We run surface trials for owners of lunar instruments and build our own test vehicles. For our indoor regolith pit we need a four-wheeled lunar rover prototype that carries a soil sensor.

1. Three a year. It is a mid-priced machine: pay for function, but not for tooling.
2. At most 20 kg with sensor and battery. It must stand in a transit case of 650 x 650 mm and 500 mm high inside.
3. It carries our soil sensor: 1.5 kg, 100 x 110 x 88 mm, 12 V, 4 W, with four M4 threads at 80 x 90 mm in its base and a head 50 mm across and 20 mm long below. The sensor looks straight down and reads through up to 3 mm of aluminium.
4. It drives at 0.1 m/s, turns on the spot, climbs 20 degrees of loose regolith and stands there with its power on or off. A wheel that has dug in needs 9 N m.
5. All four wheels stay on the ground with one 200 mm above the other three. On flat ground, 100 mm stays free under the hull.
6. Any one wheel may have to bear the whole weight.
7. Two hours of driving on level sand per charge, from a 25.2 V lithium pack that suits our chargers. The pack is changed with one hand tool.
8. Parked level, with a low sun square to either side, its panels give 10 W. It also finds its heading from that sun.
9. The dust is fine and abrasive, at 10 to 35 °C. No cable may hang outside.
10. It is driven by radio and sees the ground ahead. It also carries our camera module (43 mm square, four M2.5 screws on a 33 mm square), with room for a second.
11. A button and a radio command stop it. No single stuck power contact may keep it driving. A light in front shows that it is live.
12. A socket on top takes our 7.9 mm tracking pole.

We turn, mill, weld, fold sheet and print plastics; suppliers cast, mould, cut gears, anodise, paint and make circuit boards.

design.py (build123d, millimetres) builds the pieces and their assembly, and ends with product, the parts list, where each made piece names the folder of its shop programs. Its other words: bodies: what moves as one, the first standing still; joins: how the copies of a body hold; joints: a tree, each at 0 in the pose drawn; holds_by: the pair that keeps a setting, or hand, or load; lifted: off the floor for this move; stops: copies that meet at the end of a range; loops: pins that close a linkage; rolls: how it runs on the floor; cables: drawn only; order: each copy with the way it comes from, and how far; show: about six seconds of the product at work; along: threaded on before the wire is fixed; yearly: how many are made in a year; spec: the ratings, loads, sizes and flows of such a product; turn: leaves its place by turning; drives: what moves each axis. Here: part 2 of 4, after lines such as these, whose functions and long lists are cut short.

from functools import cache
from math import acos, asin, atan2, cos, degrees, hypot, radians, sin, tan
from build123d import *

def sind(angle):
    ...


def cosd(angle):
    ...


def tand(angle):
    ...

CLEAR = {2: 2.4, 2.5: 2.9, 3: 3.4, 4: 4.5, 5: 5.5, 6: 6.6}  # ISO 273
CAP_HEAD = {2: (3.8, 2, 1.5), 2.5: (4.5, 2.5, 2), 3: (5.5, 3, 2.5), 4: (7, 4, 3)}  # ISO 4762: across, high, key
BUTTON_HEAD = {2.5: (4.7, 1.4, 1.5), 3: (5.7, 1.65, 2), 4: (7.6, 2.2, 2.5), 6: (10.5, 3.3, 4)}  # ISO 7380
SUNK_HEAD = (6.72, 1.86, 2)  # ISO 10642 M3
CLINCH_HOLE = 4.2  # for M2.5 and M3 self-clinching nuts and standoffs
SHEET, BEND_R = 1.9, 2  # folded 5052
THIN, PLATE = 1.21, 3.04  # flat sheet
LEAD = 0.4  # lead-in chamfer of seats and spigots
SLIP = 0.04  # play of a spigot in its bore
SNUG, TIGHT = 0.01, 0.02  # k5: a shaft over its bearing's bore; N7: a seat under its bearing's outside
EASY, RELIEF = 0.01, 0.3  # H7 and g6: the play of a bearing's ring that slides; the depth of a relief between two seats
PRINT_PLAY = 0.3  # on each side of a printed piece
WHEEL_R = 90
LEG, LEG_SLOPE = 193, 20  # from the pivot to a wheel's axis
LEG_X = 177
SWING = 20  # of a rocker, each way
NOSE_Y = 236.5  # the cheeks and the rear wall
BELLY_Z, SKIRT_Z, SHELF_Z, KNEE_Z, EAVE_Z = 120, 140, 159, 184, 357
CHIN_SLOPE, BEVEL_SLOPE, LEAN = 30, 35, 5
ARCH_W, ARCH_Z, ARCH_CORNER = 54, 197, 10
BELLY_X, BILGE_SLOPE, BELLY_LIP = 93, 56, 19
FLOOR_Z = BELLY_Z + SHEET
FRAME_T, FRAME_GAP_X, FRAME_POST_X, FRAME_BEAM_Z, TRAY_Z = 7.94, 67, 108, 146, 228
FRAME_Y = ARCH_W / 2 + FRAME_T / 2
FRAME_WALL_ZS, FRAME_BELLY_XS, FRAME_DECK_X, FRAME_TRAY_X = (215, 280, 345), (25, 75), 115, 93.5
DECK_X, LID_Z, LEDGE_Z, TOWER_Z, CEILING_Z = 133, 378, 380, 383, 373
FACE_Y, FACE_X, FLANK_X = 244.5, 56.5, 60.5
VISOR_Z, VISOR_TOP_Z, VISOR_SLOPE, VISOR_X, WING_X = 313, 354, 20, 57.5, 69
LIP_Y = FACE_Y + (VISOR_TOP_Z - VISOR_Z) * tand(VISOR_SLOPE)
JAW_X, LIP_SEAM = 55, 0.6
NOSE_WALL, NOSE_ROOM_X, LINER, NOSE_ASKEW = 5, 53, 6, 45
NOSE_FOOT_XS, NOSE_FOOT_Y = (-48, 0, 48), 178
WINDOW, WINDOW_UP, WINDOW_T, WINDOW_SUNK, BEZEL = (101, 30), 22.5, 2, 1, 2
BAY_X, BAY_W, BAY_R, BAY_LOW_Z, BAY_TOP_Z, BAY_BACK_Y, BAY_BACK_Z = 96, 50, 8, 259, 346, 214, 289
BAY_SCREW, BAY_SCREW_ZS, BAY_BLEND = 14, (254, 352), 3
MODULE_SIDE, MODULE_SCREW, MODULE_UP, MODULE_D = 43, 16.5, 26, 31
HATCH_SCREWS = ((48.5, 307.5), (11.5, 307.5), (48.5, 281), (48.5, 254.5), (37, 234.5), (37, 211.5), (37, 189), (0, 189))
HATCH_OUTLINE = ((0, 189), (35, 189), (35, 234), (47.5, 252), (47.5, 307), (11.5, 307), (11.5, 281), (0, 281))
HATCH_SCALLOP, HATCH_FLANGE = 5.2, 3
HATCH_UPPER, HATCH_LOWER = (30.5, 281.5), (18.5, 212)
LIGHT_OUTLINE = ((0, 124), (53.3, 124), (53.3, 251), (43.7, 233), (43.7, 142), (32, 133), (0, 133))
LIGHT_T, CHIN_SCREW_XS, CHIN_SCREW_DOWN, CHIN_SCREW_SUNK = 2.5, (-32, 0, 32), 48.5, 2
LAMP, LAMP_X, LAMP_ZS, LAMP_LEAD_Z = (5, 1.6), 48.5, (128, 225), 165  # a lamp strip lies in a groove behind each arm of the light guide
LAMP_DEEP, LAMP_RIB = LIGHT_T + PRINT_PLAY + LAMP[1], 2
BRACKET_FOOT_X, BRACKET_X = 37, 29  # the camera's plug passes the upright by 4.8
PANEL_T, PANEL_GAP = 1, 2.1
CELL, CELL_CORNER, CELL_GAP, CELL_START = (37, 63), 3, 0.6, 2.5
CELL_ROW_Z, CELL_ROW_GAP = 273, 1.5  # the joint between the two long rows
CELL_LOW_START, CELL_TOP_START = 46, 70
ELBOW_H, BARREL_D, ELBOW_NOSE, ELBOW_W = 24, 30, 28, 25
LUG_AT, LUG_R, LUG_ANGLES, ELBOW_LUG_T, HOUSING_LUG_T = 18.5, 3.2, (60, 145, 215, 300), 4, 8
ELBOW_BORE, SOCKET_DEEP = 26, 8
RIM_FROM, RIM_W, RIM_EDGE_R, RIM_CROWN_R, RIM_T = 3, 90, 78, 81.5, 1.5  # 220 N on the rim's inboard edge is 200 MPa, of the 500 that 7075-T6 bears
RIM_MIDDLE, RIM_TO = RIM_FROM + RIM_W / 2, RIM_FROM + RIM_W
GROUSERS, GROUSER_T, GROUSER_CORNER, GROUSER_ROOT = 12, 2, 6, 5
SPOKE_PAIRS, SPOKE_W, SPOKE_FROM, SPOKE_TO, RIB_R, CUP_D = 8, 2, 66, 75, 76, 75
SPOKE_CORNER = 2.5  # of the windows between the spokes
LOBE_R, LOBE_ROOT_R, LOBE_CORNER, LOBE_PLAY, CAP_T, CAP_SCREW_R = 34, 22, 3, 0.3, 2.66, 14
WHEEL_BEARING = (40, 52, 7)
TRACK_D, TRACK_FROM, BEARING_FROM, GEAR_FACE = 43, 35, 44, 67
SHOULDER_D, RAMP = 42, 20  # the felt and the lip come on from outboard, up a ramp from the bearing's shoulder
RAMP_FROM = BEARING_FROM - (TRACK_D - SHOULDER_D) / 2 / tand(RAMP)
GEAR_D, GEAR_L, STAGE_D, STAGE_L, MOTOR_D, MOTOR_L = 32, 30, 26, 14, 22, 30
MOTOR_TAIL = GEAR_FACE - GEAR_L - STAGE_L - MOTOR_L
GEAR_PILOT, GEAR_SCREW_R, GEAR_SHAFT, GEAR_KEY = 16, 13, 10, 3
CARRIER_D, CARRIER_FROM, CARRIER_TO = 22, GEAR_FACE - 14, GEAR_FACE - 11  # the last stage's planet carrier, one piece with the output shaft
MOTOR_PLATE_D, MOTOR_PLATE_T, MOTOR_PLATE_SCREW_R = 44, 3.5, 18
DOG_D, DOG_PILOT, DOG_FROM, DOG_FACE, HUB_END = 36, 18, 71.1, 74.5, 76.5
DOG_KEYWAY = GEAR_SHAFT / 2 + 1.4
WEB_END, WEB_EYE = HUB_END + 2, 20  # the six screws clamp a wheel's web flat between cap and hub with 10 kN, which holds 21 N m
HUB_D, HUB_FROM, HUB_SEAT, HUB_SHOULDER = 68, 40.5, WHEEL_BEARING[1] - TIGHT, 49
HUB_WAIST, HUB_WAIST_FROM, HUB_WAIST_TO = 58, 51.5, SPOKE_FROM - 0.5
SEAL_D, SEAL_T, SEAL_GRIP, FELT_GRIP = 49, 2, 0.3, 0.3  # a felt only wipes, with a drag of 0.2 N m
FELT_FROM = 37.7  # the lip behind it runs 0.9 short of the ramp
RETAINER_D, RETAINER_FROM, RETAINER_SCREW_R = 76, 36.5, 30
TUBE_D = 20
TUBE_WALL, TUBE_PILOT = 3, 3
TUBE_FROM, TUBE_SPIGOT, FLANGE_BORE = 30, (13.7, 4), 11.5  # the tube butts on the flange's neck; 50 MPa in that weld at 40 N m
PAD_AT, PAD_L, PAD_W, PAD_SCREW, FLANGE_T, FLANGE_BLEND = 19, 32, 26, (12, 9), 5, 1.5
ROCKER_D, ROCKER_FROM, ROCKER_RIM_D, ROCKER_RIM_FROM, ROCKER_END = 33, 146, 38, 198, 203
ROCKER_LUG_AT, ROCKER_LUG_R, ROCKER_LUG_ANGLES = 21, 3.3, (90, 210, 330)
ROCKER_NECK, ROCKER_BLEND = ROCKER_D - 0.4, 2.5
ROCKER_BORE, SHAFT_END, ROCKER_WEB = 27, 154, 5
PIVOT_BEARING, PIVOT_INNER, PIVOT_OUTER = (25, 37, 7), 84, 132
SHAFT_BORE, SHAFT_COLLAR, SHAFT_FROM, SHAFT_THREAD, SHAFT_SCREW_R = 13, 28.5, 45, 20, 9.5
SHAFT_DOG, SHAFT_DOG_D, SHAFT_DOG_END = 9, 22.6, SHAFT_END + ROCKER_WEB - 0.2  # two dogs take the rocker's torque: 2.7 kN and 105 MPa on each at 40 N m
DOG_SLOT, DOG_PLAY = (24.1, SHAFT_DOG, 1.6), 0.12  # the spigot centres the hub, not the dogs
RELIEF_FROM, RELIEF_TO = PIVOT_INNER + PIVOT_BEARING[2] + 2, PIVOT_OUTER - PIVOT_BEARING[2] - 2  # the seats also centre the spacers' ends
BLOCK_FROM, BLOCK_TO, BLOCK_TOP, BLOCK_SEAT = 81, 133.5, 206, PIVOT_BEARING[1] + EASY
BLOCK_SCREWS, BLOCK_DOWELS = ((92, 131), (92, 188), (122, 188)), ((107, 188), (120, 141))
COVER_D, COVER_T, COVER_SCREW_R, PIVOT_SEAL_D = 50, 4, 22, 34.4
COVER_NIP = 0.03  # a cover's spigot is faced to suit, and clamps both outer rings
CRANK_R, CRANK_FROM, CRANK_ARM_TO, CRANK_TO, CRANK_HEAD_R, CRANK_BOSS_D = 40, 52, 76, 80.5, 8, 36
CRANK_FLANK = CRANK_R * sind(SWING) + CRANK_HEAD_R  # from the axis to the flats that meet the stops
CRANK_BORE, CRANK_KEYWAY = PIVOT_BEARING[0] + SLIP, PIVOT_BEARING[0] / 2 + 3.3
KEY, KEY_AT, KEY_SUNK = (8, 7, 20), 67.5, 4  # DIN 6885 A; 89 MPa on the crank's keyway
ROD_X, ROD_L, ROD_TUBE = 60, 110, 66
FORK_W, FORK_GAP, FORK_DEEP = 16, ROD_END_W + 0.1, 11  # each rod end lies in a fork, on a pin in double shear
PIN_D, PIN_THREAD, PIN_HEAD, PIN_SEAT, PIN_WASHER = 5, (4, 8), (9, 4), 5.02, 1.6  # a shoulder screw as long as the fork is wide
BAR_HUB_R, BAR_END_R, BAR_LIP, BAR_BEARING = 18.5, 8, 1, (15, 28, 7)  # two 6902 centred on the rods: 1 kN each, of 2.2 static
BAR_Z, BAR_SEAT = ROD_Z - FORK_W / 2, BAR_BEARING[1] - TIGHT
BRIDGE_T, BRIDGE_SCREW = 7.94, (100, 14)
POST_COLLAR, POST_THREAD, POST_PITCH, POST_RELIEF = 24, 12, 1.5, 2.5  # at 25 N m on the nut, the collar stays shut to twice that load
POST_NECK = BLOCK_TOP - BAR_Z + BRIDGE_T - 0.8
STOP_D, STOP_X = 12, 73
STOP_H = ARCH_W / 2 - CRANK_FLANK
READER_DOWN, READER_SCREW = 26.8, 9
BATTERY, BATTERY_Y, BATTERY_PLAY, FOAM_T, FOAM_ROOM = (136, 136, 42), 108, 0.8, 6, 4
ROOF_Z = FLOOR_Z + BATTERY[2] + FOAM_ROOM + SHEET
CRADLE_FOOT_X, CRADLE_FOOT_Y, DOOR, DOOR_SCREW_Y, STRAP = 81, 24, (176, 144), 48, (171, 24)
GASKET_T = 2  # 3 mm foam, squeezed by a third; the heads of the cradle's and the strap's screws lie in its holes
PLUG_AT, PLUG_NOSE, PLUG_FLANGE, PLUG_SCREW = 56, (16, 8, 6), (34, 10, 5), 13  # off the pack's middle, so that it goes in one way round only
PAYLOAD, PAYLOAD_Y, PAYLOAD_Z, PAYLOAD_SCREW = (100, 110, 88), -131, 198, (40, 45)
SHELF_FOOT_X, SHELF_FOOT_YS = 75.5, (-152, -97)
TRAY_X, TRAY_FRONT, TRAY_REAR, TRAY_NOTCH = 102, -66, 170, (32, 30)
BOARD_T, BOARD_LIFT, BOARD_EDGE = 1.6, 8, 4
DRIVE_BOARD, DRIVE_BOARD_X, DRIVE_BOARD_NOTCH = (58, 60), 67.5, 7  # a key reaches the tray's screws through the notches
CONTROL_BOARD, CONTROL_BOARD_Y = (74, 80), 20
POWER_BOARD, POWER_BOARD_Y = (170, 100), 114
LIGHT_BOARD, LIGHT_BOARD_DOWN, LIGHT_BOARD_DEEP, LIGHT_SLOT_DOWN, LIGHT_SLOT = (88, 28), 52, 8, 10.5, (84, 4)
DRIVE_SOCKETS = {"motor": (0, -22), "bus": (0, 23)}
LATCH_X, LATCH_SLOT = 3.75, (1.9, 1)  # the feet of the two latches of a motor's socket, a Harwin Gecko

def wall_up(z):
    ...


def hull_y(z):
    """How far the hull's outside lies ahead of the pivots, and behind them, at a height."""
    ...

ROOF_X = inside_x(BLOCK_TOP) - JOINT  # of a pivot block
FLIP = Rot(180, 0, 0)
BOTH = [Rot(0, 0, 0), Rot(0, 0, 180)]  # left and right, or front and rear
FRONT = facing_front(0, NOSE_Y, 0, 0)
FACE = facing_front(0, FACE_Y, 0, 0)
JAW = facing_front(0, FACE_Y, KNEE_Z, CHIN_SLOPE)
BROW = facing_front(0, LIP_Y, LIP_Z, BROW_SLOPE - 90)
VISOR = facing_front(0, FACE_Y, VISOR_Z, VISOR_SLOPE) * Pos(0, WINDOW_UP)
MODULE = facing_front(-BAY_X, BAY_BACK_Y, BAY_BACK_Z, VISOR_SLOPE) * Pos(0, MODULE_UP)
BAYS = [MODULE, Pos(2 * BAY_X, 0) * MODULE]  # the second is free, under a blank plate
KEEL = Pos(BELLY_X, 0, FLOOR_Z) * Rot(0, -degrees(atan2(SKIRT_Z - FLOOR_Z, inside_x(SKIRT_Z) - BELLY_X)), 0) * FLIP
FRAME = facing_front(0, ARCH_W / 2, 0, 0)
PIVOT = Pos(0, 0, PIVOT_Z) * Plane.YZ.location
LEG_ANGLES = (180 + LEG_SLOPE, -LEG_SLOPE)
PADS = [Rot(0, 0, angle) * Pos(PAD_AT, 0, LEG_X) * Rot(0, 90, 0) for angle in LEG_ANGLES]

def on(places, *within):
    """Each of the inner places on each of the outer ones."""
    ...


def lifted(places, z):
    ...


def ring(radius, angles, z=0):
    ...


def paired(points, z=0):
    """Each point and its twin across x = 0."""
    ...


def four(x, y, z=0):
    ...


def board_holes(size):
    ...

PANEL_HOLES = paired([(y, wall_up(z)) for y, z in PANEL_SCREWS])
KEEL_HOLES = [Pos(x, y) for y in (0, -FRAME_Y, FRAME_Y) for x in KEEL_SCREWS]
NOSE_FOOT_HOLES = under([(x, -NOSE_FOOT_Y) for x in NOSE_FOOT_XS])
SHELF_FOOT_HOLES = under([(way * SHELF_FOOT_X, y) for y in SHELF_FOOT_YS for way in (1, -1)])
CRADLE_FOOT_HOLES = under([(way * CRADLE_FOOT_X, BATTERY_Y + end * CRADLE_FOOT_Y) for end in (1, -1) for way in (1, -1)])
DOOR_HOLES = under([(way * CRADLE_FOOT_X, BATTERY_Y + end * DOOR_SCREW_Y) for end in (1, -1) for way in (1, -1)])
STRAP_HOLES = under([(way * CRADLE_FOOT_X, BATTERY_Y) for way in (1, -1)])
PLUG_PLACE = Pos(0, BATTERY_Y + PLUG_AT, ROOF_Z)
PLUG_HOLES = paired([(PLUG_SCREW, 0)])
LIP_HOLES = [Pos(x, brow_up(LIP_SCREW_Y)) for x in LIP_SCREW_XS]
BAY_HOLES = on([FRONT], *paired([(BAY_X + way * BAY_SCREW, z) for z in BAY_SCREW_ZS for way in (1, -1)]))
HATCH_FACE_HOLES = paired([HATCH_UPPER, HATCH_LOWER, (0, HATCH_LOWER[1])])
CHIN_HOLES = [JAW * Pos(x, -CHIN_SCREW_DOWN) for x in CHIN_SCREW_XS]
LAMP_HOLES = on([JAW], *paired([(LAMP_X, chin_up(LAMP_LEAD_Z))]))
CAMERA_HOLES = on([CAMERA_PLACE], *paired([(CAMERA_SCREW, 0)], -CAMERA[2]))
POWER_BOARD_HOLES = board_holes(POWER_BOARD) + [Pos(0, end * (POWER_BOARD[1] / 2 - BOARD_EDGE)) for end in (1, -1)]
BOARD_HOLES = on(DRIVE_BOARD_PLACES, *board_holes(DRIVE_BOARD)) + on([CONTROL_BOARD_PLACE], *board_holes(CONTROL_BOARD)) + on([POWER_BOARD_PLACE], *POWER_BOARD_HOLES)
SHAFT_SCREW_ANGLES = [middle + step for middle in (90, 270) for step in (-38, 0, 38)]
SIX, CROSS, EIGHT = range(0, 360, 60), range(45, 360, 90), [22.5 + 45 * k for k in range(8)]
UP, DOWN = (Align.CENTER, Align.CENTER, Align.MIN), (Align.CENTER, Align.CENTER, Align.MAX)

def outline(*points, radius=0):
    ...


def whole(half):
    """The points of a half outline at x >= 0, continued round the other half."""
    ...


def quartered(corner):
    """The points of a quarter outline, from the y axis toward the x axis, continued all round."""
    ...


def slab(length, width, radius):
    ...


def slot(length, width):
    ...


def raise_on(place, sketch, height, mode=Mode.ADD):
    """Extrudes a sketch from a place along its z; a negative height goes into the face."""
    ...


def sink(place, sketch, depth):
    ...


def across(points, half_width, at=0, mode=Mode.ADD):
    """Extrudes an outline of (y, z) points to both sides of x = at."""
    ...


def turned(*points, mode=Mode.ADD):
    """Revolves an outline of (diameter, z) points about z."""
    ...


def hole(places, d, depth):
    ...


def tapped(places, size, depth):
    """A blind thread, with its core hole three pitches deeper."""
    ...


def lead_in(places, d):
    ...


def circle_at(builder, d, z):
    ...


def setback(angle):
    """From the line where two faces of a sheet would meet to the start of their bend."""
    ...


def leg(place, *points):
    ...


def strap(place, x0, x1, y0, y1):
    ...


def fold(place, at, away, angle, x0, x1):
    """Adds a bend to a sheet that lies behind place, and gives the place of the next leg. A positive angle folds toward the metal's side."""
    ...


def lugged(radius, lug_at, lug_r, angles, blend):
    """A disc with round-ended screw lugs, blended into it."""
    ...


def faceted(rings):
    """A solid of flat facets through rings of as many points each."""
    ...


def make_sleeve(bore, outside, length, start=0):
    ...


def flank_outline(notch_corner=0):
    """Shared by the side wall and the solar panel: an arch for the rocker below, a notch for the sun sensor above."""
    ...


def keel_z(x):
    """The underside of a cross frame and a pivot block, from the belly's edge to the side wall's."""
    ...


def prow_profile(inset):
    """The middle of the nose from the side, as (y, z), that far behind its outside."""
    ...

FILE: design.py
def hatch_field(grow=0):
    with BuildSketch() as field:
        Polygon(*whole(HATCH_OUTLINE), align=None)
        fillet([v for v in field.vertices() if abs(v.Y - HATCH_OUTLINE[-1][1]) < 0.01], 2)
        with Locations(*paired(HATCH_SCREWS)):
            Circle(HATCH_SCALLOP, mode=Mode.SUBTRACT)
        if grow:
            offset(amount=grow, kind=Kind.INTERSECTION)
    return field.sketch


def light_band(grow=0):
    """The U of the light guide, which follows the face and the jaw."""
    with BuildSketch() as band:
        Polygon(*whole(LIGHT_OUTLINE), align=None)
        if grow:
            offset(amount=grow, kind=Kind.INTERSECTION)
    with BuildPart() as guide:
        raise_on(FACE * Pos(0, 0, 1), band.sketch, -60)
        across(prow_profile(-grow) + prow_profile(LIGHT_T + grow / 2)[::-1], FACE_X, mode=Mode.INTERSECT)
    return guide.part


def lamp_run(x, half_width, near, far, grow=0):
    """A band that runs round the knee, between two depths behind the nose's outside."""
    low, high = LAMP_ZS[0] - grow, LAMP_ZS[1] + grow
    with BuildPart() as run:
        across(prow_profile(near) + prow_profile(far)[::-1], half_width, x)
        across([(0, low), (0, high), (-LIP_Y, high), (-LIP_Y, low)], half_width, x, Mode.INTERSECT)
    return run.part


def make_lamp_strip():
    return lamp_run(0, LAMP[0] / 2, LAMP_DEEP - LAMP[1], LAMP_DEEP)


@cache
def make_nose():
    back, top = -NOSE_Y + SHEET, EAVE_Z - 0.3
    levels = [(BELLY_Z, JAW_X, hull_y(BELLY_Z) + FACE_Y - NOSE_Y, BELLY_X, hull_y(BELLY_Z)), (KNEE_Z, FACE_X, FACE_Y, FLANK_X, NOSE_Y),
              (VISOR_Z, FACE_X, FACE_Y, FLANK_X, NOSE_Y), (VISOR_TOP_Z, VISOR_X, LIP_Y, WING_X, NOSE_Y), (LEDGE_Z, VISOR_X, LIP_Y, WING_X, NOSE_Y)]
    rings = [[(x, y, z) for x, y in whole([(x0, -y0), (x1, -y1), (x1, -y1 + (2.3 if z < VISOR_Z else 10))])] for z, x0, y0, x1, y1 in levels]
    knee, foot = KNEE_Z + SHEET * tand(CHIN_SLOPE / 2), FLOOR_Z + 0.3
    toe = back + (knee - foot) * tand(CHIN_SLOPE)
    bay_h = BAY_TOP_Z - BAY_LOW_Z
    mouth, bay_back = FRONT * Pos(BAY_X, (BAY_LOW_Z + BAY_TOP_Z) / 2, -SHEET), Pos(2 * BAY_X, 0) * MODULE
    recess = lambda grow: slab(WINDOW[0] + 2 * grow, WINDOW[1] + 2 * grow, 3 + grow)
    with BuildPart() as pocket:
        raise_on(mouth * Pos(0, 0, 8), slab(BAY_W, bay_h, BAY_R), -40)
        extrude(mouth * Pos(0, bay_h / 2) * slab(BAY_W, 2 * bay_h, BAY_R), amount=60, dir=(0, -BAY_BACK_Y - back, BAY_BACK_Z - BAY_LOW_Z), both=True, mode=Mode.INTERSECT)
        raise_on(bay_back, slab(2 * BAY_W, 200, 1), -40, Mode.SUBTRACT)
        fillet(min(pocket.faces(), key=lambda face: face.normal_at().dot(Plane(bay_back).z_dir)).edges(), BAY_BLEND)
        mirror(about=Plane.YZ)
    with BuildSketch() as seam:  # round the lip, over the visor
        Polygon(*whole([(WING_X + 1, -NOSE_Y), (WING_X + 1, -LIP_Y - 1)]), align=None)
        Polygon(*whole([(WING_X - LIP_SEAM, -NOSE_Y), (VISOR_X - LIP_SEAM / 2, LIP_SEAM - LIP_Y)]), align=None, mode=Mode.SUBTRACT)
    with BuildPart() as nose:
        add(faceted(rings))
        raise_on(BROW * Pos(0, 20), slab(200, 100, 1), 40, Mode.SUBTRACT)
        raise_on(Pos(0, 0, VISOR_TOP_Z), seam.sketch, LIP_SEAM, Mode.SUBTRACT)
        across([(-NOSE_Y - 0.4, top), (0, top), (0, TOWER_Z), (-hull_y(TOWER_Z) - 0.2, TOWER_Z)], 100, mode=Mode.SUBTRACT)
        # the liner behind the cheeks, its foot on the belly, and the backs of the bays
        across([(toe + 0.2, foot), (back + 0.2, knee), (back + 0.2, knee + 10), (back + LINER, knee + 10), (back + LINER, knee), (toe + LINER, foot)], BELLY_X - 5)
        across([(back, knee + 5), (back, top), (back + LINER, top), (back + LINER, knee + 5)], WING_X)
        for way in (1, -1):
            across([(back, BAY_SCREW_ZS[0] - 6), (back, top), (back + 7, top), (back + 7, BAY_TOP_Z), (-BAY_BACK_Y + 7, BAY_BACK_Z), (back + 7, BAY_LOW_Z + 2),
                    (back + 7, BAY_SCREW_ZS[0] - 6)], BAY_W / 2 + 3, way * BAY_X)
        across([*prow_profile(NOSE_WALL), (-100, VISOR_TOP_Z), (-100, BELLY_Z - 1)], NOSE_ROOM_X, mode=Mode.SUBTRACT)
        across([(-hull_y(BELLY_Z) - 3, BELLY_Z), (-hull_y(BELLY_Z) + 2.3, BELLY_Z), (-hull_y(BELLY_Z) + 2.3, FLOOR_Z), (-NOSE_FOOT_Y + 7, FLOOR_Z),
                (-NOSE_FOOT_Y + 7, FLOOR_Z + 6), (-hull_y(BELLY_Z) - 7, FLOOR_Z + 6)], NOSE_ROOM_X + 1)
        with Locations(*lifted(CHIN_HOLES, -NOSE_WALL + 1)):
            Cylinder(3.5, LIGHT_BOARD_DEEP - NOSE_WALL + 1, align=DOWN)
        add(pocket.part, mode=Mode.SUBTRACT)
        add(light_band(PRINT_PLAY), mode=Mode.SUBTRACT)
        for way in (1, -1):
            add(lamp_run(way * LAMP_X, LAMP[0], NOSE_WALL - 1, NOSE_WALL + LAMP_RIB, LAMP_RIB))
            add(lamp_run(way * LAMP_X, LAMP[0] / 2 + PRINT_PLAY, 1, LAMP_DEEP, PRINT_PLAY), mode=Mode.SUBTRACT)
        sink(JAW * Pos(0, -LIGHT_BOARD_DOWN - LIGHT_SLOT_DOWN), slab(*LIGHT_SLOT, 1.5), NOSE_WALL + 1)
        hole(LAMP_HOLES, 3, NOSE_WALL + LAMP_RIB + 1)
        sink(FACE, hatch_field(PRINT_PLAY), NOSE_WALL)
        sink(VISOR, recess(PRINT_PLAY), WINDOW_T + WINDOW_SUNK)
        loft([VISOR * Pos(0, 0, -WINDOW_SUNK) * recess(PRINT_PLAY), VISOR * recess(PRINT_PLAY + BEZEL)], ruled=True, mode=Mode.SUBTRACT)
        sink(VISOR, slab(WINDOW[0] - 7, WINDOW[1] - 6, 2), NOSE_WALL + 1)
        for places, d, depth in ((on([FACE], *paired(HATCH_SCREWS)), 5.2, 2.6), (CHIN_HOLES, 5.2, CHIN_SCREW_SUNK)):
            hole(places, d, depth)
            hole(places, CLEAR[2.5], LIGHT_BOARD_DEEP)
        hole(BAYS, MODULE_D - 2, 10)
        hole(lifted(BAY_HOLES + NOSE_FOOT_HOLES, -SHEET), 4, 5)
        hole(on([BROW], *LIP_HOLES) + on(BAYS, *four(MODULE_SCREW, MODULE_SCREW)), 3.5, 5.4)
    with BuildPart() as askew:  # as it stands in the printer, from corner to corner
        add(nose.part, rotation=(0, 0, NOSE_ASKEW))
    return askew.part


def make_hatch():
    low, high, x = KNEE_Z + 1.6, VISOR_Z - 1.5, NOSE_ROOM_X - 0.5
    with BuildPart() as hatch:
        raise_on(Pos(0, 0, -NOSE_WALL), outline(*whole([(x - 10, low), (x - 10, 228), (x, 246), (x, high)]), radius=3.5), -HATCH_FLANGE)
        raise_on(Pos(), hatch_field(), -NOSE_WALL)
        sink(Pos(0, 247, -NOSE_WALL - HATCH_FLANGE) * FLIP, slab(56, 42, 6), 5)  # between the shelf's foot and the camera's, to save mass
        hole(paired(HATCH_SCREWS, -NOSE_WALL), 2.5, HATCH_FLANGE)
        hole(HATCH_FACE_HOLES, CLEAR[3], NOSE_WALL + HATCH_FLANGE)
    return hatch.part


def make_window():
    with BuildPart() as window:
        raise_on(Pos(), slab(*WINDOW, 3), WINDOW_T)
    return window.part


def make_bay_blank():
    with BuildPart() as blank:
        raise_on(Pos(), slab(MODULE_SIDE, MODULE_SIDE, 5), THIN)
        hole(four(MODULE_SCREW, MODULE_SCREW, THIN), CLEAR[2.5], THIN)
    return blank.part


def make_light_guide():
    return light_band()


def make_camera_bracket():
    half, run_z, turn = BRACKET_X, 300, 90 + VISOR_SLOPE
    back = CAMERA_HOLES[0].position
    rise = (back.Z - run_z) / cosd(VISOR_SLOPE)
    run = back.Y + rise * sind(VISOR_SLOPE) + NOSE_Y
    with BuildPart() as bracket:
        leg(FRONT, *whole([(BRACKET_FOOT_X, HATCH_UPPER[1] - 7), (BRACKET_FOOT_X, HATCH_UPPER[1] + 6), (half, run_z - setback(90) - 2), (half, run_z - setback(90))]))
        middle = fold(FRONT, (0, run_z), 90, 90, -half, half)
        strap(middle, -half, half, setback(90), run - setback(-turn))
        upright = fold(middle, (0, run), 90, -turn, -half, half)
        strap(upright, -half, half, setback(-turn), rise + 6)
        hole(on([FRONT], *paired([HATCH_UPPER])), CLINCH_HOLE, SHEET)
        hole(CAMERA_HOLES, CLEAR[3], SHEET)
    return bracket.part


# ---------------------------------------------------------------- what the hull carries
def standing_legs(top, half_width, height, half_length, foot):
    """Folds a leg down from each side of a top plate, and a foot outward from each leg."""
    for away in (0, 180):
        side = fold(top, (half_width * cosd(away), 0), away, 90, -half_length, half_length)
        strap(side, -half_length, half_length, setback(90), height - SHEET - setback(-90))
        sole = fold(side, (0, height - SHEET), 90, -90, -half_length, half_length)
        strap(sole, -half_length, half_length, setback(-90), foot)


def make_payload_shelf():
    middle, half_width, half_length, tab = sum(SHELF_FOOT_YS) / 2, 65, 40, 27
    top, edge, front = Pos(0, middle, PAYLOAD_Z), half_width - setback(90), -NOSE_Y + SHEET - middle
    with BuildPart() as shelf:
        leg(top, *whole([(tab, front + setback(-90)), (tab, front + 12), (edge - 4, -70), (edge - 4, -half_length), (edge, -half_length), (edge, half_length),
                         (edge - 4, half_length), (edge - 4, 48)]))
        standing_legs(top, half_width, PAYLOAD_Z - FLOOR_Z, half_length, 17)
        upright = fold(top, (0, front), 270, -90, -tab, tab)
        strap(upright, -tab, tab, setback(-90), HATCH_LOWER[1] - PAYLOAD_Z + 7)
        hole(on([FRONT], *HATCH_FACE_HOLES[2:]) + lifted(SHELF_FOOT_HOLES, -SHEET), CLINCH_HOLE, SHEET)
        hole(on([Pos(0, PAYLOAD_Y, PAYLOAD_Z)], *four(*PAYLOAD_SCREW)), CLEAR[4], SHEET)
        sink(Pos(0, PAYLOAD_Y, PAYLOAD_Z), slab(60, 70, 8), SHEET)
    return shelf.part


def make_battery_cradle():
    height, half, span = ROOF_Z - FLOOR_Z, BATTERY[0] / 2 + BATTERY_PLAY + SHEET, 54
    top, edge = Pos(0, BATTERY_Y, ROOF_Z), half - setback(90)
    with BuildPart() as cradle:
        leg(top, *quartered([(span / 2, edge), (span / 2, span), (edge, span)]))
        standing_legs(top, half, height, span, 17)
        for away in (90, 270):
            lip = fold(top, (0, half * sind(away)), away, 90, -span / 2, span / 2)
            strap(lip, -span / 2, span / 2, setback(90), 16)
        hole(lifted(CRADLE_FOOT_HOLES + DOOR_HOLES + STRAP_HOLES, -SHEET), CLINCH_HOLE, SHEET)
        sink(PLUG_PLACE, slab(PLUG_NOSE[0] + 0.6, PLUG_NOSE[1] + 0.6, 2), SHEET)
        hole(on([PLUG_PLACE], *PLUG_HOLES), CLEAR[3], SHEET)
    return cradle.part


def make_battery_pad():  # self-adhesive, and squeezed by a third
    with BuildPart() as pad:
        raise_on(Pos(), slab(120, 100, 5), FOAM_T)
    return pad.part


def make_battery_strap():  # the pack stands on it; it slides off its two screws once they are slack
    with BuildPart() as band:
        raise_on(Pos(), slab(*STRAP, 3), SHEET)
        for place in paired([(CRADLE_FOOT_X, -STRAP[1] / 2)], SHEET):
            sink(place * Rot(0, 0, 90), slot(STRAP[1] + CLEAR[3], CLEAR[3]), SHEET)
    return band.part


def make_battery_door():
    with BuildPart() as door:
        raise_on(Pos(0, BATTERY_Y, BELLY_Z - GASKET_T), slab(*DOOR, 6), -SHEET)
        hole(lifted(DOOR_HOLES, GASKET_T + SHEET), CLEAR[3], SHEET)
    return door.part


def make_door_gasket():  # self-adhesive
    with BuildPart() as gasket:
        raise_on(Pos(0, BATTERY_Y, BELLY_Z), slab(*DOOR, 6), -GASKET_T)
        hole(lifted(DOOR_HOLES, GASKET_T), CLEAR[3], GASKET_T)
        hole(lifted(CRADLE_FOOT_HOLES + STRAP_HOLES, GASKET_T), BUTTON_HEAD[3][0] + 1.3, GASKET_T)
    return gasket.part


def tray_notch(grow=0):
    """Open to the front, so that the leads from below are laid into it with their plugs on."""
    return slab(2 * (TRAY_NOTCH[0] + grow), 2 * (TRAY_NOTCH[1] + grow), 8 + grow)


def make_board_tray():
    base, edge = Pos(0, 0, TRAY_Z) * FLIP, TRAY_X - setback(90)
    with BuildPart() as tray:
        strap(base, -edge, edge, -TRAY_REAR, -TRAY_FRONT)
        for away, ends in ((0, (TRAY_FRONT, TRAY_REAR)), (180, (-TRAY_REAR, -TRAY_FRONT))):
            side = fold(base, (TRAY_X * cosd(away), 0), away, 90, *ends)
            strap(side, *ends, setback(90), 14)
        hole(lifted(BOARD_HOLES, SHEET - BOARD_LIFT), CLINCH_HOLE, SHEET)
        hole(four(FRAME_TRAY_X, FRAME_Y, TRAY_Z + SHEET), CLEAR[3], SHEET)
        sink(Pos(0, TRAY_FRONT, TRAY_Z + SHEET), tray_notch(), SHEET)
        for place in paired([(42, POWER_BOARD_Y)], TRAY_Z + SHEET):
            sink(place, slab(60, 70, 8), SHEET)
    return tray.part


def circuit_board(size, holes, d=3.2, notches=()):
    with BuildPart() as board:
        raise_on(Pos(), slab(*size, 2), BOARD_T)
        hole(lifted(holes, BOARD_T), d, BOARD_T)
        for place in lifted(notches, BOARD_T):
            sink(place, slot(2 * DRIVE_BOARD_NOTCH, DRIVE_BOARD_NOTCH), BOARD_T)
    return board.part


def make_drive_board():
    with BuildPart() as board:
        add(circuit_board(DRIVE_BOARD, board_holes(DRIVE_BOARD), notches=paired([(FRAME_TRAY_X - DRIVE_BOARD_X + DRIVE_BOARD_NOTCH / 2, 0)])))
        for place in on([Pos(DRIVE_SOCKETS["motor"])], *paired([(LATCH_X, 0)], BOARD_T)):
            sink(place * Rot(0, 0, 90), slot(*LATCH_SLOT), BOARD_T)
    return board.part


def make_control_board():
    return circuit_board(CONTROL_BOARD, board_holes(CONTROL_BOARD))


def make_power_board():
    return circuit_board(POWER_BOARD, POWER_BOARD_HOLES)


LIGHT_BOARD_HOLES = [Pos(x, LIGHT_BOARD_DOWN - CHIN_SCREW_DOWN) for x in CHIN_SCREW_XS]


def make_light_board():
    return circuit_board(LIGHT_BOARD, LIGHT_BOARD_HOLES, 2.7)

# ---------------------------------------------------------------- solar panels
def cell_places():
    """The 36 cells of a panel, in the order in which they are strung, each turned with its plus toward the next."""
    (narrow, tall), middle = CELL, wall_up(CELL_ROW_Z)
    row = lambda start, count, width: [way * (start + width / 2 + k * (width + CELL_GAP)) for way in (-1, 1) for k in range(count)[::way]]
    step = tall + CELL_ROW_GAP
    return [*(Pos(y, middle + step + (narrow + CELL_ROW_GAP) / 2) * Rot(0, 0, 90 * (-1) ** k) for k, y in enumerate(row(CELL_TOP_START, 2, tall))),
            *(Pos(y, middle + step / 2) * BOTH[1] for y in row(CELL_START, 6, narrow)[::-1]),
            *(Pos(y, middle - step / 2) for y in row(CELL_START, 6, narrow)),
            *(Pos(y, middle - 1.5 * step) * BOTH[1] for y in row(CELL_LOW_START, 4, narrow)[::-1])]


def make_solar_panel():
    with BuildPart() as panel:
        raise_on(Pos(), outline(*flank_outline(3), radius=1), PANEL_T)
        hole(lifted(PANEL_HOLES, PANEL_T), CLEAR[3], PANEL_T)
    return panel.part


def make_solar_cell():
    with BuildPart() as cell:
        with BuildSketch() as face:
            Rectangle(*CELL)
            chamfer(face.vertices(), CELL_CORNER)
        extrude(amount=0.4)
    return cell.part


# ---------------------------------------------------------------- wheel and drive
def lobes(grow=0, reach=LOBE_R):
    """The three-lobed hub cap, which lies flush between three lands of the wheel."""
    with BuildSketch() as sketch:
        Circle(reach)
        with PolarLocations(0, 3, 90):
            Polygon((0, 0), (2 * LOBE_R, -2 * LOBE_R * tand(30)), (2 * LOBE_R, 2 * LOBE_R * tand(30)), align=None, mode=Mode.SUBTRACT)
        Circle(LOBE_ROOT_R)
        fillet([v for v in sketch.vertices() if abs(sind(3 * degrees(atan2(v.Y, v.X)))) < 0.01 and hypot(v.X, v.Y) < LOBE_ROOT_R + 1], LOBE_CORNER)
        if grow:
            offset(amount=grow)
    return sketch.sketch


def rim_section(inset=0):
    """From the axis out to the crowned tread, or to the rim's inside."""
    with BuildSketch(Plane.XZ) as section:
        with BuildLine():
            crown = ThreePointArc((RIM_EDGE_R - inset, RIM_FROM), (RIM_CROWN_R - inset, RIM_MIDDLE), (RIM_EDGE_R - inset, RIM_TO))
            Polyline(crown @ 1, (0, RIM_TO), (0, RIM_FROM), crown @ 0)
        make_face()
    return section.sketch


def spoke_windows():
    with BuildSketch() as windows:
        Circle(RIB_R)
        Circle(CUP_D / 2, mode=Mode.SUBTRACT)
        for way in (1, -1):
            root, tip = Vector(CUP_D / 2 - 1.5, 0), Vector(RIB_R + 1, 0).rotate(Axis.Z, way * 180 / SPOKE_PAIRS)
            with PolarLocations(0, SPOKE_PAIRS):
                with Locations(Pos((root + tip) / 2) * Rot(0, 0, degrees(atan2((tip - root).Y, (tip - root).X)))):
                    Rectangle((tip - root).length, SPOKE_W, mode=Mode.SUBTRACT)
        fillet(windows.vertices(), SPOKE_CORNER)
    return windows.sketch


def make_wheel():
    face, rib, disc = WEB_END + CAP_T, 2 * RIM_CROWN_R - RIM_T, 2 * LOBE_R
    with BuildSketch(Plane.XZ) as blank:
        with Locations((0, RIM_FROM)):
            Rectangle(WHEEL_R, RIM_W, align=Align.MIN)
        fillet(blank.vertices().group_by(Axis.X)[-1], GROUSER_CORNER)
    with BuildPart() as room:
        revolve(rim_section(RIM_T), Axis.Z)
        turned((WEB_EYE, HUB_END), (HUB_D, HUB_END), (HUB_D, SPOKE_FROM + LEAD), (HUB_D + 2 * LEAD, SPOKE_FROM), (rib, SPOKE_FROM), (rib, SPOKE_TO), (CUP_D, SPOKE_TO),
               (CUP_D, WEB_END), (disc, WEB_END), (disc, face), (WEB_EYE, face), mode=Mode.SUBTRACT)
    with BuildPart() as wheel:
        revolve(rim_section(), Axis.Z)
        with Locations((0, 0, RIM_FROM)), PolarLocations(0, GROUSERS):
            Box(WHEEL_R + 1, GROUSER_T, RIM_W, align=(Align.MIN, Align.CENTER, Align.MIN))
        fillet([edge for edge in wheel.edges() if abs(hypot((edge @ 0.5).X, (edge @ 0.5).Y) - RIM_CROWN_R) < 0.05], GROUSER_ROOT)
        revolve(blank.sketch, Axis.Z, mode=Mode.INTERSECT)
        add(room.part, mode=Mode.SUBTRACT)
        sink(Pos(0, 0, SPOKE_TO), spoke_windows(), SPOKE_TO - SPOKE_FROM)
        sink(Pos(0, 0, face), lobes(LOBE_PLAY, CUP_D / 2), CAP_T)
        hole(ring(CAP_SCREW_R, SIX, WEB_END), CLEAR[3], WEB_END - HUB_END)
    return wheel.part


def make_hub_cap():
    with BuildPart() as cap:
        raise_on(Pos(), lobes(), CAP_T)
        hole(ring(CAP_SCREW_R, SIX, CAP_T), CLEAR[3], CAP_T)
    return cap.part


def make_wheel_hub():
    seat, register, floor = HUB_SEAT, HUB_D - SLIP, DOG_FROM + 0.4
    with BuildPart() as hub:
        turned((seat + 2 * LEAD, HUB_FROM), (HUB_D - 1, HUB_FROM), (register, HUB_FROM + 0.5), (register, HUB_WAIST_FROM), (HUB_WAIST, HUB_WAIST_FROM), (HUB_WAIST, HUB_WAIST_TO),
               (register, HUB_WAIST_TO), (register, HUB_END - 1), (HUB_D - 2, HUB_END), (DOG_PILOT, HUB_END), (DOG_PILOT, DOG_FACE), (DOG_D + 1, DOG_FACE), (DOG_D + 1, floor),
               (HUB_SHOULDER, floor), (HUB_SHOULDER, GEAR_FACE), (seat, GEAR_FACE), (seat, HUB_FROM + LEAD))
        hole(ring(CAP_SCREW_R, SIX, HUB_END), CLEAR[3], HUB_END - DOG_FACE)
        tapped(on(ring(RETAINER_SCREW_R, SIX, HUB_FROM), FLIP), 3, 7.5)
    return hub.part


def make_drive_dog():  # keyway to DIN 6885, 3 wide
    start, end, boss, pilot = GEAR_FACE + 1.5, HUB_END - 0.1, GEAR_PILOT - 1, DOG_PILOT - SLIP
    with BuildPart() as dog:
        turned((GEAR_SHAFT + 0.6, start), (boss, start), (boss, DOG_FROM), (DOG_D, DOG_FROM), (DOG_D, DOG_FACE - LEAD), (DOG_D - 2 * LEAD, DOG_FACE), (pilot, DOG_FACE),
               (pilot, end - LEAD), (pilot - 2 * LEAD, end), (GEAR_SHAFT, end), (GEAR_SHAFT, start + 0.3))
        sink(Pos(0, 0, end), outline((0, -GEAR_KEY / 2), (DOG_KEYWAY, -GEAR_KEY / 2), (DOG_KEYWAY, GEAR_KEY / 2), (0, GEAR_KEY / 2)), end - start)
        hole(ring(CAP_SCREW_R, SIX, DOG_FACE), 3, DOG_FACE - DOG_FROM)
    return dog.part


def make_bearing_retainer():
    spigot = HUB_SEAT - SLIP
    with BuildPart() as retainer:
        turned((TRACK_D + 1.4, RETAINER_FROM), (RETAINER_D - 1, RETAINER_FROM), (RETAINER_D, RETAINER_FROM + 0.5), (RETAINER_D, HUB_FROM), (spigot, HUB_FROM),
               (spigot, BEARING_FROM - 0.3), (spigot - 0.6, BEARING_FROM), (SEAL_D + 0.6, BEARING_FROM), (SEAL_D, BEARING_FROM - 0.8), (SEAL_D, FELT_FROM),
               (TRACK_D + 1.4, FELT_FROM))
        hole(ring(RETAINER_SCREW_R, SIX, HUB_FROM), CLEAR[3], HUB_FROM - RETAINER_FROM)
    return retainer.part


def make_drive_housing():
    seat, spigot, gear_from = WHEEL_BEARING[0] + SNUG, ELBOW_BORE - SLIP, GEAR_FACE - GEAR_L - 0.3
    stage_from = gear_from - STAGE_L
    with BuildPart() as housing:
        turned((MOTOR_D + 1, -2), (spigot - 0.6, -2), (spigot, -1.7), (spigot, 0), (BARREL_D, 0), (BARREL_D, stage_from - 4), (BARREL_D + 2.5, TRACK_FROM - 2),
               (BARREL_D + 6, TRACK_FROM), (TRACK_D - 1, TRACK_FROM), (TRACK_D, TRACK_FROM + 0.5), (TRACK_D, RAMP_FROM), (SHOULDER_D, BEARING_FROM), (seat, BEARING_FROM),
               (seat, GEAR_FACE - LEAD), (seat - 2 * LEAD, GEAR_FACE), (GEAR_D + 0.6, GEAR_FACE), (GEAR_D + SLIP, GEAR_FACE - 0.3), (GEAR_D + SLIP, gear_from),
               (STAGE_D + 0.4, gear_from), (STAGE_D + 0.4, stage_from), (MOTOR_D + 1, stage_from))
        raise_on(Pos(), lugged(BARREL_D / 2, LUG_AT, LUG_R, LUG_ANGLES, 2.5), HOUSING_LUG_T)
        hole([Pos(0, 0, HOUSING_LUG_T)], MOTOR_D + 1, HOUSING_LUG_T)
        hole(ring(LUG_AT, LUG_ANGLES, HOUSING_LUG_T), 2.5, HOUSING_LUG_T)
        tapped(ring(MOTOR_PLATE_SCREW_R, EIGHT, GEAR_FACE), 2, 5.5)
    return housing.part


def make_motor_plate():
    with BuildPart() as plate:
        turned((GEAR_PILOT + SLIP, 0), (MOTOR_PLATE_D, 0), (MOTOR_PLATE_D, MOTOR_PLATE_T - LEAD), (MOTOR_PLATE_D - 2 * LEAD, MOTOR_PLATE_T), (GEAR_PILOT + SLIP, MOTOR_PLATE_T))
        with Locations(*ring(GEAR_SCREW_R, range(0, 360, 90), MOTOR_PLATE_T)):
            CounterSinkHole(CLEAR[3] / 2, SUNK_HEAD[0] / 2, MOTOR_PLATE_T, 90)
        hole(ring(MOTOR_PLATE_SCREW_R, EIGHT, MOTOR_PLATE_T), 4.2, 2)
        hole(ring(MOTOR_PLATE_SCREW_R, EIGHT, MOTOR_PLATE_T), CLEAR[2], MOTOR_PLATE_T)
    return plate.part


def make_gearmotor_case():
    gear, stage, tail = GEAR_FACE - GEAR_L, GEAR_FACE - GEAR_L - STAGE_L, MOTOR_TAIL
    with BuildPart() as case:
        turned((0, tail), (MOTOR_D - 1, tail), (MOTOR_D, tail + 0.5), (MOTOR_D, tail + 6), (MOTOR_D - 0.6, tail + 6.3), (MOTOR_D, tail + 6.6), (MOTOR_D, stage), (STAGE_D, stage),
               (STAGE_D, gear), (GEAR_D - 1, gear), (GEAR_D, gear + 0.5), (GEAR_D, GEAR_FACE), (GEAR_PILOT, GEAR_FACE), (GEAR_PILOT, GEAR_FACE + 1),
               (GEAR_SHAFT + 0.04, GEAR_FACE + 1), (GEAR_SHAFT + 0.04, CARRIER_TO + 0.1), (CARRIER_D + 1, CARRIER_TO + 0.1), (CARRIER_D + 1, CARRIER_FROM - 0.1), (0, CARRIER_FROM - 0.1))
        hole(ring(GEAR_SCREW_R, range(0, 360, 90), GEAR_FACE), 3, 6)
    return case.part


def make_gearmotor_shaft():  # sold with its key fitted
    d, end, key = GEAR_SHAFT - 0.02, HUB_END - 0.5, GEAR_KEY / 2 - 0.01
    with BuildPart() as shaft:
        turned((0, CARRIER_FROM), (CARRIER_D, CARRIER_FROM), (CARRIER_D, CARRIER_TO), (d, CARRIER_TO), (d, end - LEAD), (d - 2 * LEAD, end), (0, end))
        raise_on(Pos(0, 0, GEAR_FACE + 1.6), outline((0, -key), (GEAR_SHAFT / 2 + 1.2, -key), (GEAR_SHAFT / 2 + 1.2, key), (0, key)), end - GEAR_FACE - 2)
    return shaft.part


def make_elbow():
    mouth = Pos(ELBOW_NOSE, 0, -ELBOW_H / 2) * Rot(0, 90, 0)
    lugs, lug_x = lugged(BARREL_D / 2, LUG_AT, LUG_R, LUG_ANGLES, 2.5), LUG_AT * cosd(LUG_ANGLES[0])
    with BuildSketch() as body:
        Circle(BARREL_D / 2)
        Rectangle(ELBOW_NOSE, ELBOW_W, align=(Align.MIN, Align.CENTER))
        fillet([v for v in body.vertices() if 1 < v.X < BARREL_D / 2 - 1], 5)
    with BuildSketch() as flange:
        add(lugs)
        Rectangle(ELBOW_NOSE, ELBOW_W, align=(Align.MIN, Align.CENTER))
        with Locations((lug_x, 0)):
            Rectangle(LUG_R, 2 * LUG_AT * sind(LUG_ANGLES[0]), align=(Align.MIN, Align.CENTER))
        fillet([v for v in flange.vertices() if abs(v.X - lug_x - LUG_R) < 0.01 and abs(v.Y) < ELBOW_W / 2 + 0.01], 2.5)
    with BuildPart() as elbow:
        raise_on(Pos(), body.sketch, -ELBOW_H)
        raise_on(Pos(), flange.sketch, -ELBOW_LUG_T)
        hole([Pos()], ELBOW_BORE, ELBOW_H - 2)
        hole([mouth], TUBE_D + 0.1, SOCKET_DEEP)
        hole([mouth], TUBE_D - 2 * TUBE_WALL, ELBOW_NOSE - 6)
        hole(ring(LUG_AT, LUG_ANGLES), CLEAR[2.5], ELBOW_LUG_T)
    return elbow.part


# ---------------------------------------------------------------- rocker
TUBE_L = LEG - ELBOW_NOSE + SOCKET_DEEP - PAD_AT - TUBE_FROM


def make_leg_tube():
    return make_sleeve(TUBE_D - 2 * TUBE_WALL, TUBE_D, TUBE_L)


def make_leg_flange():
    (spigot, length), pilot = TUBE_SPIGOT, -TUBE_PILOT
    with BuildPart() as flange:
        turned((0, pilot), (TUBE_D - 2 * LEAD, pilot), (TUBE_D, pilot + LEAD), (TUBE_D, TUBE_FROM), (spigot, TUBE_FROM), (spigot, TUBE_FROM + length - LEAD),
               (spigot - 2 * LEAD, TUBE_FROM + length), (0, TUBE_FROM + length))
        raise_on(Pos(), slab(PAD_L, PAD_W, 3), FLANGE_T)
        fillet(circle_at(flange, TUBE_D, FLANGE_T), FLANGE_BLEND)
        hole([Pos(0, 0, TUBE_FROM + length)], FLANGE_BORE, TUBE_FROM + length - pilot)
        hole(four(*PAD_SCREW, FLANGE_T), CLEAR[3], FLANGE_T)
    return flange.part


def make_rocker_hub():
    socket, web = PIVOT_BEARING[0], SHAFT_END + ROCKER_WEB
    with BuildPart() as hub:
        turned((0, ROCKER_FROM), (ROCKER_NECK - 1, ROCKER_FROM), (ROCKER_NECK, ROCKER_FROM + 0.5), (ROCKER_NECK, ROCKER_END), (0, ROCKER_END))
        with BuildSketch(Plane.XY.offset(LEG_X - PAD_L / 2)) as pads:
            Circle(ROCKER_D / 2)
            for angle in LEG_ANGLES:
                Rectangle(PAD_AT, PAD_W, rotation=angle, align=(Align.MIN, Align.CENTER))
            fillet([v for v in pads.vertices() if abs(hypot(v.X, v.Y) - ROCKER_D / 2) < 0.01 and abs(v.Y) > 1], 5)
        extrude(amount=PAD_L)
        raise_on(Pos(0, 0, ROCKER_RIM_FROM), lugged(ROCKER_RIM_D / 2, ROCKER_LUG_AT, ROCKER_LUG_R, ROCKER_LUG_ANGLES, 2.5), ROCKER_END - ROCKER_RIM_FROM)
        fillet(circle_at(hub, ROCKER_NECK, ROCKER_RIM_FROM), ROCKER_BLEND)
        turned((0, ROCKER_FROM), (socket + 2 * LEAD, ROCKER_FROM), (socket, ROCKER_FROM + LEAD), (socket, SHAFT_END), (SHAFT_BORE, SHAFT_END), (SHAFT_BORE, web),
               (ROCKER_BORE, web), (ROCKER_BORE, ROCKER_END), (0, ROCKER_END), mode=Mode.SUBTRACT)
        hole(ring(SHAFT_SCREW_R, SHAFT_SCREW_ANGLES, web), CLEAR[3], ROCKER_WEB)
        sink(Pos(0, 0, web), slab(*DOG_SLOT), ROCKER_WEB)
        hole(ring(ROCKER_LUG_AT, ROCKER_LUG_ANGLES, ROCKER_END), 2.5, ROCKER_END - ROCKER_RIM_FROM)
        hole(PADS, TUBE_D + 0.1, TUBE_PILOT + 0.5)
        lead_in(PADS, TUBE_D + 0.1)
        hole(PADS, TUBE_D - 2 * TUBE_WALL, 10)
        hole(on(PADS, *four(*PAD_SCREW)), 3, 12)
    return hub.part


def make_rocker_cap():
    with BuildPart() as cap:
        raise_on(Pos(), lugged(ROCKER_RIM_D / 2, ROCKER_LUG_AT, ROCKER_LUG_R + 0.2, ROCKER_LUG_ANGLES, 2.5), PLATE)
        hole(ring(ROCKER_LUG_AT, ROCKER_LUG_ANGLES, PLATE), CLEAR[2.5], PLATE)
    return cap.part


KEYSEAT = Pos(0, PIVOT_BEARING[0] / 2, KEY_AT) * Rot(-90, 0, 0) * Rot(0, 0, 90)


def key_outline(play=0):
    return slot(KEY[2] - play, KEY[0] - play)


def make_pivot_shaft():
    """Only the outboard bearing is pressed on, over its own width; the inboard one slides on, and the nut clamps it."""
    (seat, journal, relief, spigot), step, collar_end = (PIVOT_BEARING[0] + over for over in (SNUG, -EASY, -2 * RELIEF, -SLIP)), CRANK_FROM + 2, ROCKER_FROM - 0.5
    with BuildPart() as shaft:
        turned((SHAFT_BORE + 2, SHAFT_FROM), (SHAFT_THREAD - 1.6, SHAFT_FROM), (SHAFT_THREAD, SHAFT_FROM + 0.8), (SHAFT_THREAD, CRANK_FROM), (SHAFT_THREAD - 1.6, CRANK_FROM),
               (SHAFT_THREAD - 1.6, step), (journal - 2 * LEAD, step), (journal, step + LEAD), (journal, RELIEF_FROM), (relief, RELIEF_FROM + 1), (relief, RELIEF_TO - 1),
               (seat, RELIEF_TO), (seat, PIVOT_OUTER), (SHAFT_COLLAR, PIVOT_OUTER), (SHAFT_COLLAR, collar_end - 1), (SHAFT_COLLAR - 1, collar_end), (spigot, collar_end),
               (spigot, SHAFT_END - LEAD), (spigot - 2 * LEAD, SHAFT_END), (SHAFT_DOG_D, SHAFT_END), (SHAFT_DOG_D, SHAFT_DOG_END - LEAD),
               (SHAFT_DOG_D - 2 * LEAD, SHAFT_DOG_END), (SHAFT_BORE, SHAFT_DOG_END), (SHAFT_BORE, SHAFT_FROM + 1))
        with Locations(Pos(0, 0, SHAFT_END)), GridLocations(0, SHAFT_DOG - DOG_PLAY + SHAFT_DOG_D, 1, 2):
            Box(SHAFT_COLLAR, SHAFT_DOG_D, ROCKER_WEB, align=UP, mode=Mode.SUBTRACT)
        sink(KEYSEAT, key_outline(), KEY_SUNK)
        tapped(ring(SHAFT_SCREW_R, SHAFT_SCREW_ANGLES, SHAFT_END), 3, 6.5)
    return shaft.part


def make_pivot_block():
    profile = [(BLOCK_FROM, FLOOR_Z), (BELLY_X, FLOOR_Z), (BLOCK_TO, keel_z(BLOCK_TO)), (BLOCK_TO, ARCH_Z), (ROOF_X, ARCH_Z), (ROOF_X, BLOCK_TOP), (BLOCK_FROM, BLOCK_TOP)]
    sides = lambda points: [place for x, z in points for place in (FRAME * Pos(x, z), BOTH[1] * FRAME * Pos(-x, z))]
    with BuildPart() as block:
        raise_on(FRAME, outline(*profile), -ARCH_W)
        hole([PIVOT * Pos(0, 0, BLOCK_TO)], BLOCK_SEAT, BLOCK_TO - PIVOT_INNER)
        hole([PIVOT * Pos(0, 0, RELIEF_TO)], PIVOT_BEARING[1] + 2 * RELIEF, RELIEF_TO - RELIEF_FROM)
        hole([PIVOT * Pos(0, 0, BLOCK_TO)], PIVOT_SEAL_D, BLOCK_TO - BLOCK_FROM)
        lead_in([PIVOT * Pos(0, 0, BLOCK_TO)], BLOCK_SEAT)
        tapped(on([PIVOT], *ring(COVER_SCREW_R, CROSS, BLOCK_TO)), 3, 7.5)
        tapped(on([PIVOT], *on(paired([(READER_SCREW, -READER_DOWN)], BLOCK_FROM), FLIP)), 2.5, 5.5)
        tapped(sides(BLOCK_SCREWS), 4, 9.5)
        tapped([Pos(BRIDGE_SCREW[0], way * BRIDGE_SCREW[1], BLOCK_TOP) for way in (1, -1)], 4, 11)
        hole(sides(BLOCK_DOWELS) + [Pos(BRIDGE_SCREW[0], 0, BLOCK_TOP)], 3.98, 8)
        tapped(on([KEEL], *KEEL_HOLES[:2]), 3, 5)
    return block.part


def make_seal_cover():
    spigot, start, face, lip = PIVOT_BEARING[1] - SLIP, PIVOT_OUTER - COVER_NIP, BLOCK_TO + COVER_T, PIVOT_OUTER + 2 * SEAL_T + 0.3
    with BuildPart() as cover:
        turned((PIVOT_SEAL_D, start), (spigot - 0.6, start), (spigot, start + 0.3), (spigot, BLOCK_TO), (COVER_D, BLOCK_TO), (COVER_D, face - 0.5),
               (COVER_D - 1, face), (SHAFT_COLLAR + 1, face), (SHAFT_COLLAR + 1, lip), (PIVOT_SEAL_D, lip))
        hole(ring(COVER_SCREW_R, CROSS, face), CLEAR[3], COVER_T)
    return cover.part


PIVOT_SPAN = PIVOT_OUTER - PIVOT_INNER - 2 * PIVOT_BEARING[2]  # a pivot's two spacers are faced to length as a pair


def make_wheel_spacer():
    return make_sleeve(WHEEL_BEARING[0] + 0.1, 43.5, GEAR_FACE - BEARING_FROM - 2 * WHEEL_BEARING[2])


def make_inner_spacer():
    return make_sleeve(PIVOT_BEARING[0] + 0.1, SHAFT_COLLAR, PIVOT_SPAN)


def make_outer_spacer():
    return make_sleeve(33.5, PIVOT_BEARING[1] - 0.1, PIVOT_SPAN)


def make_crank_spacer():
    return make_sleeve(PIVOT_BEARING[0] + 0.1, SHAFT_COLLAR, PIVOT_INNER - CRANK_TO)


def make_wheel_felt():
    return make_sleeve(TRACK_D - FELT_GRIP, SEAL_D, SEAL_T)


def make_pivot_felt():
    return make_sleeve(SHAFT_COLLAR - FELT_GRIP, PIVOT_SEAL_D, SEAL_T)


# ---------------------------------------------------------------- differential
def make_crank():
    bore, way, half, tip = CRANK_BORE, CRANK_KEYWAY, KEY[0] / 2, CRANK_R + CRANK_HEAD_R
    with BuildPart() as crank:
        with BuildSketch(Plane.XY.offset(CRANK_FROM)) as arm:  # at each end of the swing a flank lies flat on its pad
            Circle(CRANK_FLANK)
            Polygon(*whole([(CRANK_FLANK * cosd(SWING), CRANK_FLANK * sind(SWING)), ((CRANK_FLANK - tip * sind(SWING)) / cosd(SWING), tip)]), align=None)
            fillet(arm.vertices().group_by(Axis.Y)[-1], 3)
        extrude(amount=CRANK_ARM_TO - CRANK_FROM)
        with Locations((0, 0, CRANK_ARM_TO)):
            Cylinder(CRANK_BOSS_D / 2, CRANK_TO - CRANK_ARM_TO, align=UP)
        with Locations((0, CRANK_R, ROD_X)):
            Box(2 * CRANK_FLANK, 2 * FORK_DEEP, FORK_GAP, mode=Mode.SUBTRACT)
        hole([Pos(0, 0, CRANK_TO)], bore, CRANK_TO - CRANK_FROM)
        sink(Pos(0, 0, CRANK_TO), outline((-half, 0), (half, 0), (half, way), (-half, way)), CRANK_TO - CRANK_FROM)
        hole([Pos(0, CRANK_R, CRANK_ARM_TO)], PIN_HEAD[0] + 0.5, CRANK_ARM_TO - CRANK_FROM - FORK_W)
        hole([Pos(0, CRANK_R, CRANK_ARM_TO)], PIN_SEAT, CRANK_ARM_TO - CRANK_FROM)
    return crank.part


def make_link_rod():
    with BuildPart() as rod:
        turned((0, 0), (7.2, 0), (8, LEAD), (8, ROD_TUBE - LEAD), (7.2, ROD_TUBE), (0, ROD_TUBE))
        tapped([Pos(0, 0, ROD_TUBE), FLIP], 5, 15)
        hole([Pos(4, 0, ROD_TUBE / 2) * Rot(0, 90, 0)], 3.1, 8)  # for a pin that holds it while the jam nuts are tightened
    return rod.part


BAR_FORKS = on(paired([(ROD_X, 0)], FORK_W / 2), Rot(90, 0, 0))


def make_differential_bar():
    seat, end, floor = BAR_SEAT, BAR_END_R, FORK_W - BAR_LIP
    lean = degrees(acos((BAR_HUB_R - end) / ROD_X))
    with BuildPart() as bar:
        with BuildSketch():
            Circle(BAR_HUB_R)
            with Locations((ROD_X, 0), (-ROD_X, 0)):
                Circle(end)
            Polygon(*quartered([(BAR_HUB_R * cosd(lean), BAR_HUB_R * sind(lean)), (ROD_X + end * cosd(lean), end * sind(lean))]), align=None)
        extrude(amount=FORK_W)
        turned((0, 0), (seat + 2 * LEAD, 0), (seat, LEAD), (seat, floor), (seat - 2.5, floor), (seat - 2.5, FORK_W), (0, FORK_W), mode=Mode.SUBTRACT)
        for place in BAR_FORKS:
            extrude(place * slab(2 * FORK_DEEP, FORK_GAP, 3.5), amount=BAR_HUB_R, both=True, mode=Mode.SUBTRACT)
        hole(paired([(ROD_X, 0)], FORK_W), PIN_SEAT, FORK_W)
    return bar.part


def make_differential_post():
    seat, step, pilot, core = BAR_BEARING[0] + SNUG, BAR_BEARING[0] + 4, POST_THREAD - 0.02, POST_THREAD - 2.3
    foot, collar, top, neck, end = BAR_LIP + 0.1, FORK_W - BAR_LIP, BLOCK_TOP - BAR_Z, POST_NECK, POST_NECK + 11.5
    with BuildPart() as post:
        turned((0, foot), (seat - 2 * LEAD, foot), (seat, foot + LEAD), (seat, collar), (step, collar), (step, collar + 0.5), (POST_COLLAR, collar + 0.5), (POST_COLLAR, top),
               (pilot, top), (pilot, neck - LEAD), (pilot - 2 * LEAD, neck), (core, neck), (core, neck + POST_RELIEF), (POST_THREAD, neck + POST_RELIEF),
               (POST_THREAD, end - 1), (POST_THREAD - 2, end), (0, end))
        tapped([Pos(0, 0, foot) * FLIP], 6, 10)
    return post.part


def make_differential_bridge():
    x, y = BRIDGE_SCREW[0] + 10, ARCH_W / 2 - 2
    with BuildPart() as bridge:
        raise_on(Pos(), outline(*whole([(x, -y), (x, y), (52, y), (18, ROD_L + 16)]), radius=6), BRIDGE_T)
        sink(Pos(0, 0, BRIDGE_T), outline(*whole([(34, y - 6), (12, ROD_L - 26)]), radius=6), BRIDGE_T)
        hole(four(*BRIDGE_SCREW, BRIDGE_T), CLEAR[4], BRIDGE_T)
        hole(paired([(BRIDGE_SCREW[0], 0)], BRIDGE_T), 4.1, BRIDGE_T)
        hole([Pos(0, ROD_L, BRIDGE_T)], POST_THREAD, BRIDGE_T)
    return bridge.part


def make_stop_pad():
    with BuildPart() as pad:
        turned((CLEAR[3], 0), (STOP_D, 0), (STOP_D, STOP_H - 0.5), (STOP_D - 1, STOP_H), (6.2, STOP_H), (6.2, 3), (CLEAR[3], 3))
    return pad.part


# ---------------------------------------------------------------- bought parts
def hex_socket(z, key, depth):
    with BuildSketch() as socket:
        RegularPolygon(key / 2, 6, major_radius=False)
    sink(Pos(0, 0, z), socket.sketch, depth)


def shank(size, length):
    return [(0, -length), (0.78 * size, -length), (size, 0.11 * size - length)]


@cache
def make_screw(designation):
    standard, sizes = designation.split()
    size, length = map(float, sizes[1:].split("x"))
    with BuildPart() as screw:
        if standard == "ISO4762":
            head, high, key = CAP_HEAD[size]
            turned(*shank(size, length), (size, 0), (head, 0), (head, 0.9 * high), (head - 0.2 * high, high), (0, high))
            hex_socket(high, key, 0.55 * high)
        elif standard == "ISO7380":
            head, high, key = BUTTON_HEAD[size]
            turned(*shank(size, length), (size, 0), (head, 0), (head, 0.15 * high), (0.91 * head, 0.42 * high), (0.72 * head, 0.76 * high), (0.46 * head, high), (0, high))
            hex_socket(high, key, 0.6 * high)
        else:
            head, high, key = SUNK_HEAD
            turned(*shank(size, length), (size, -high), (head, 0), (0, 0))
            hex_socket(0, key, 1.2)
    return screw.part
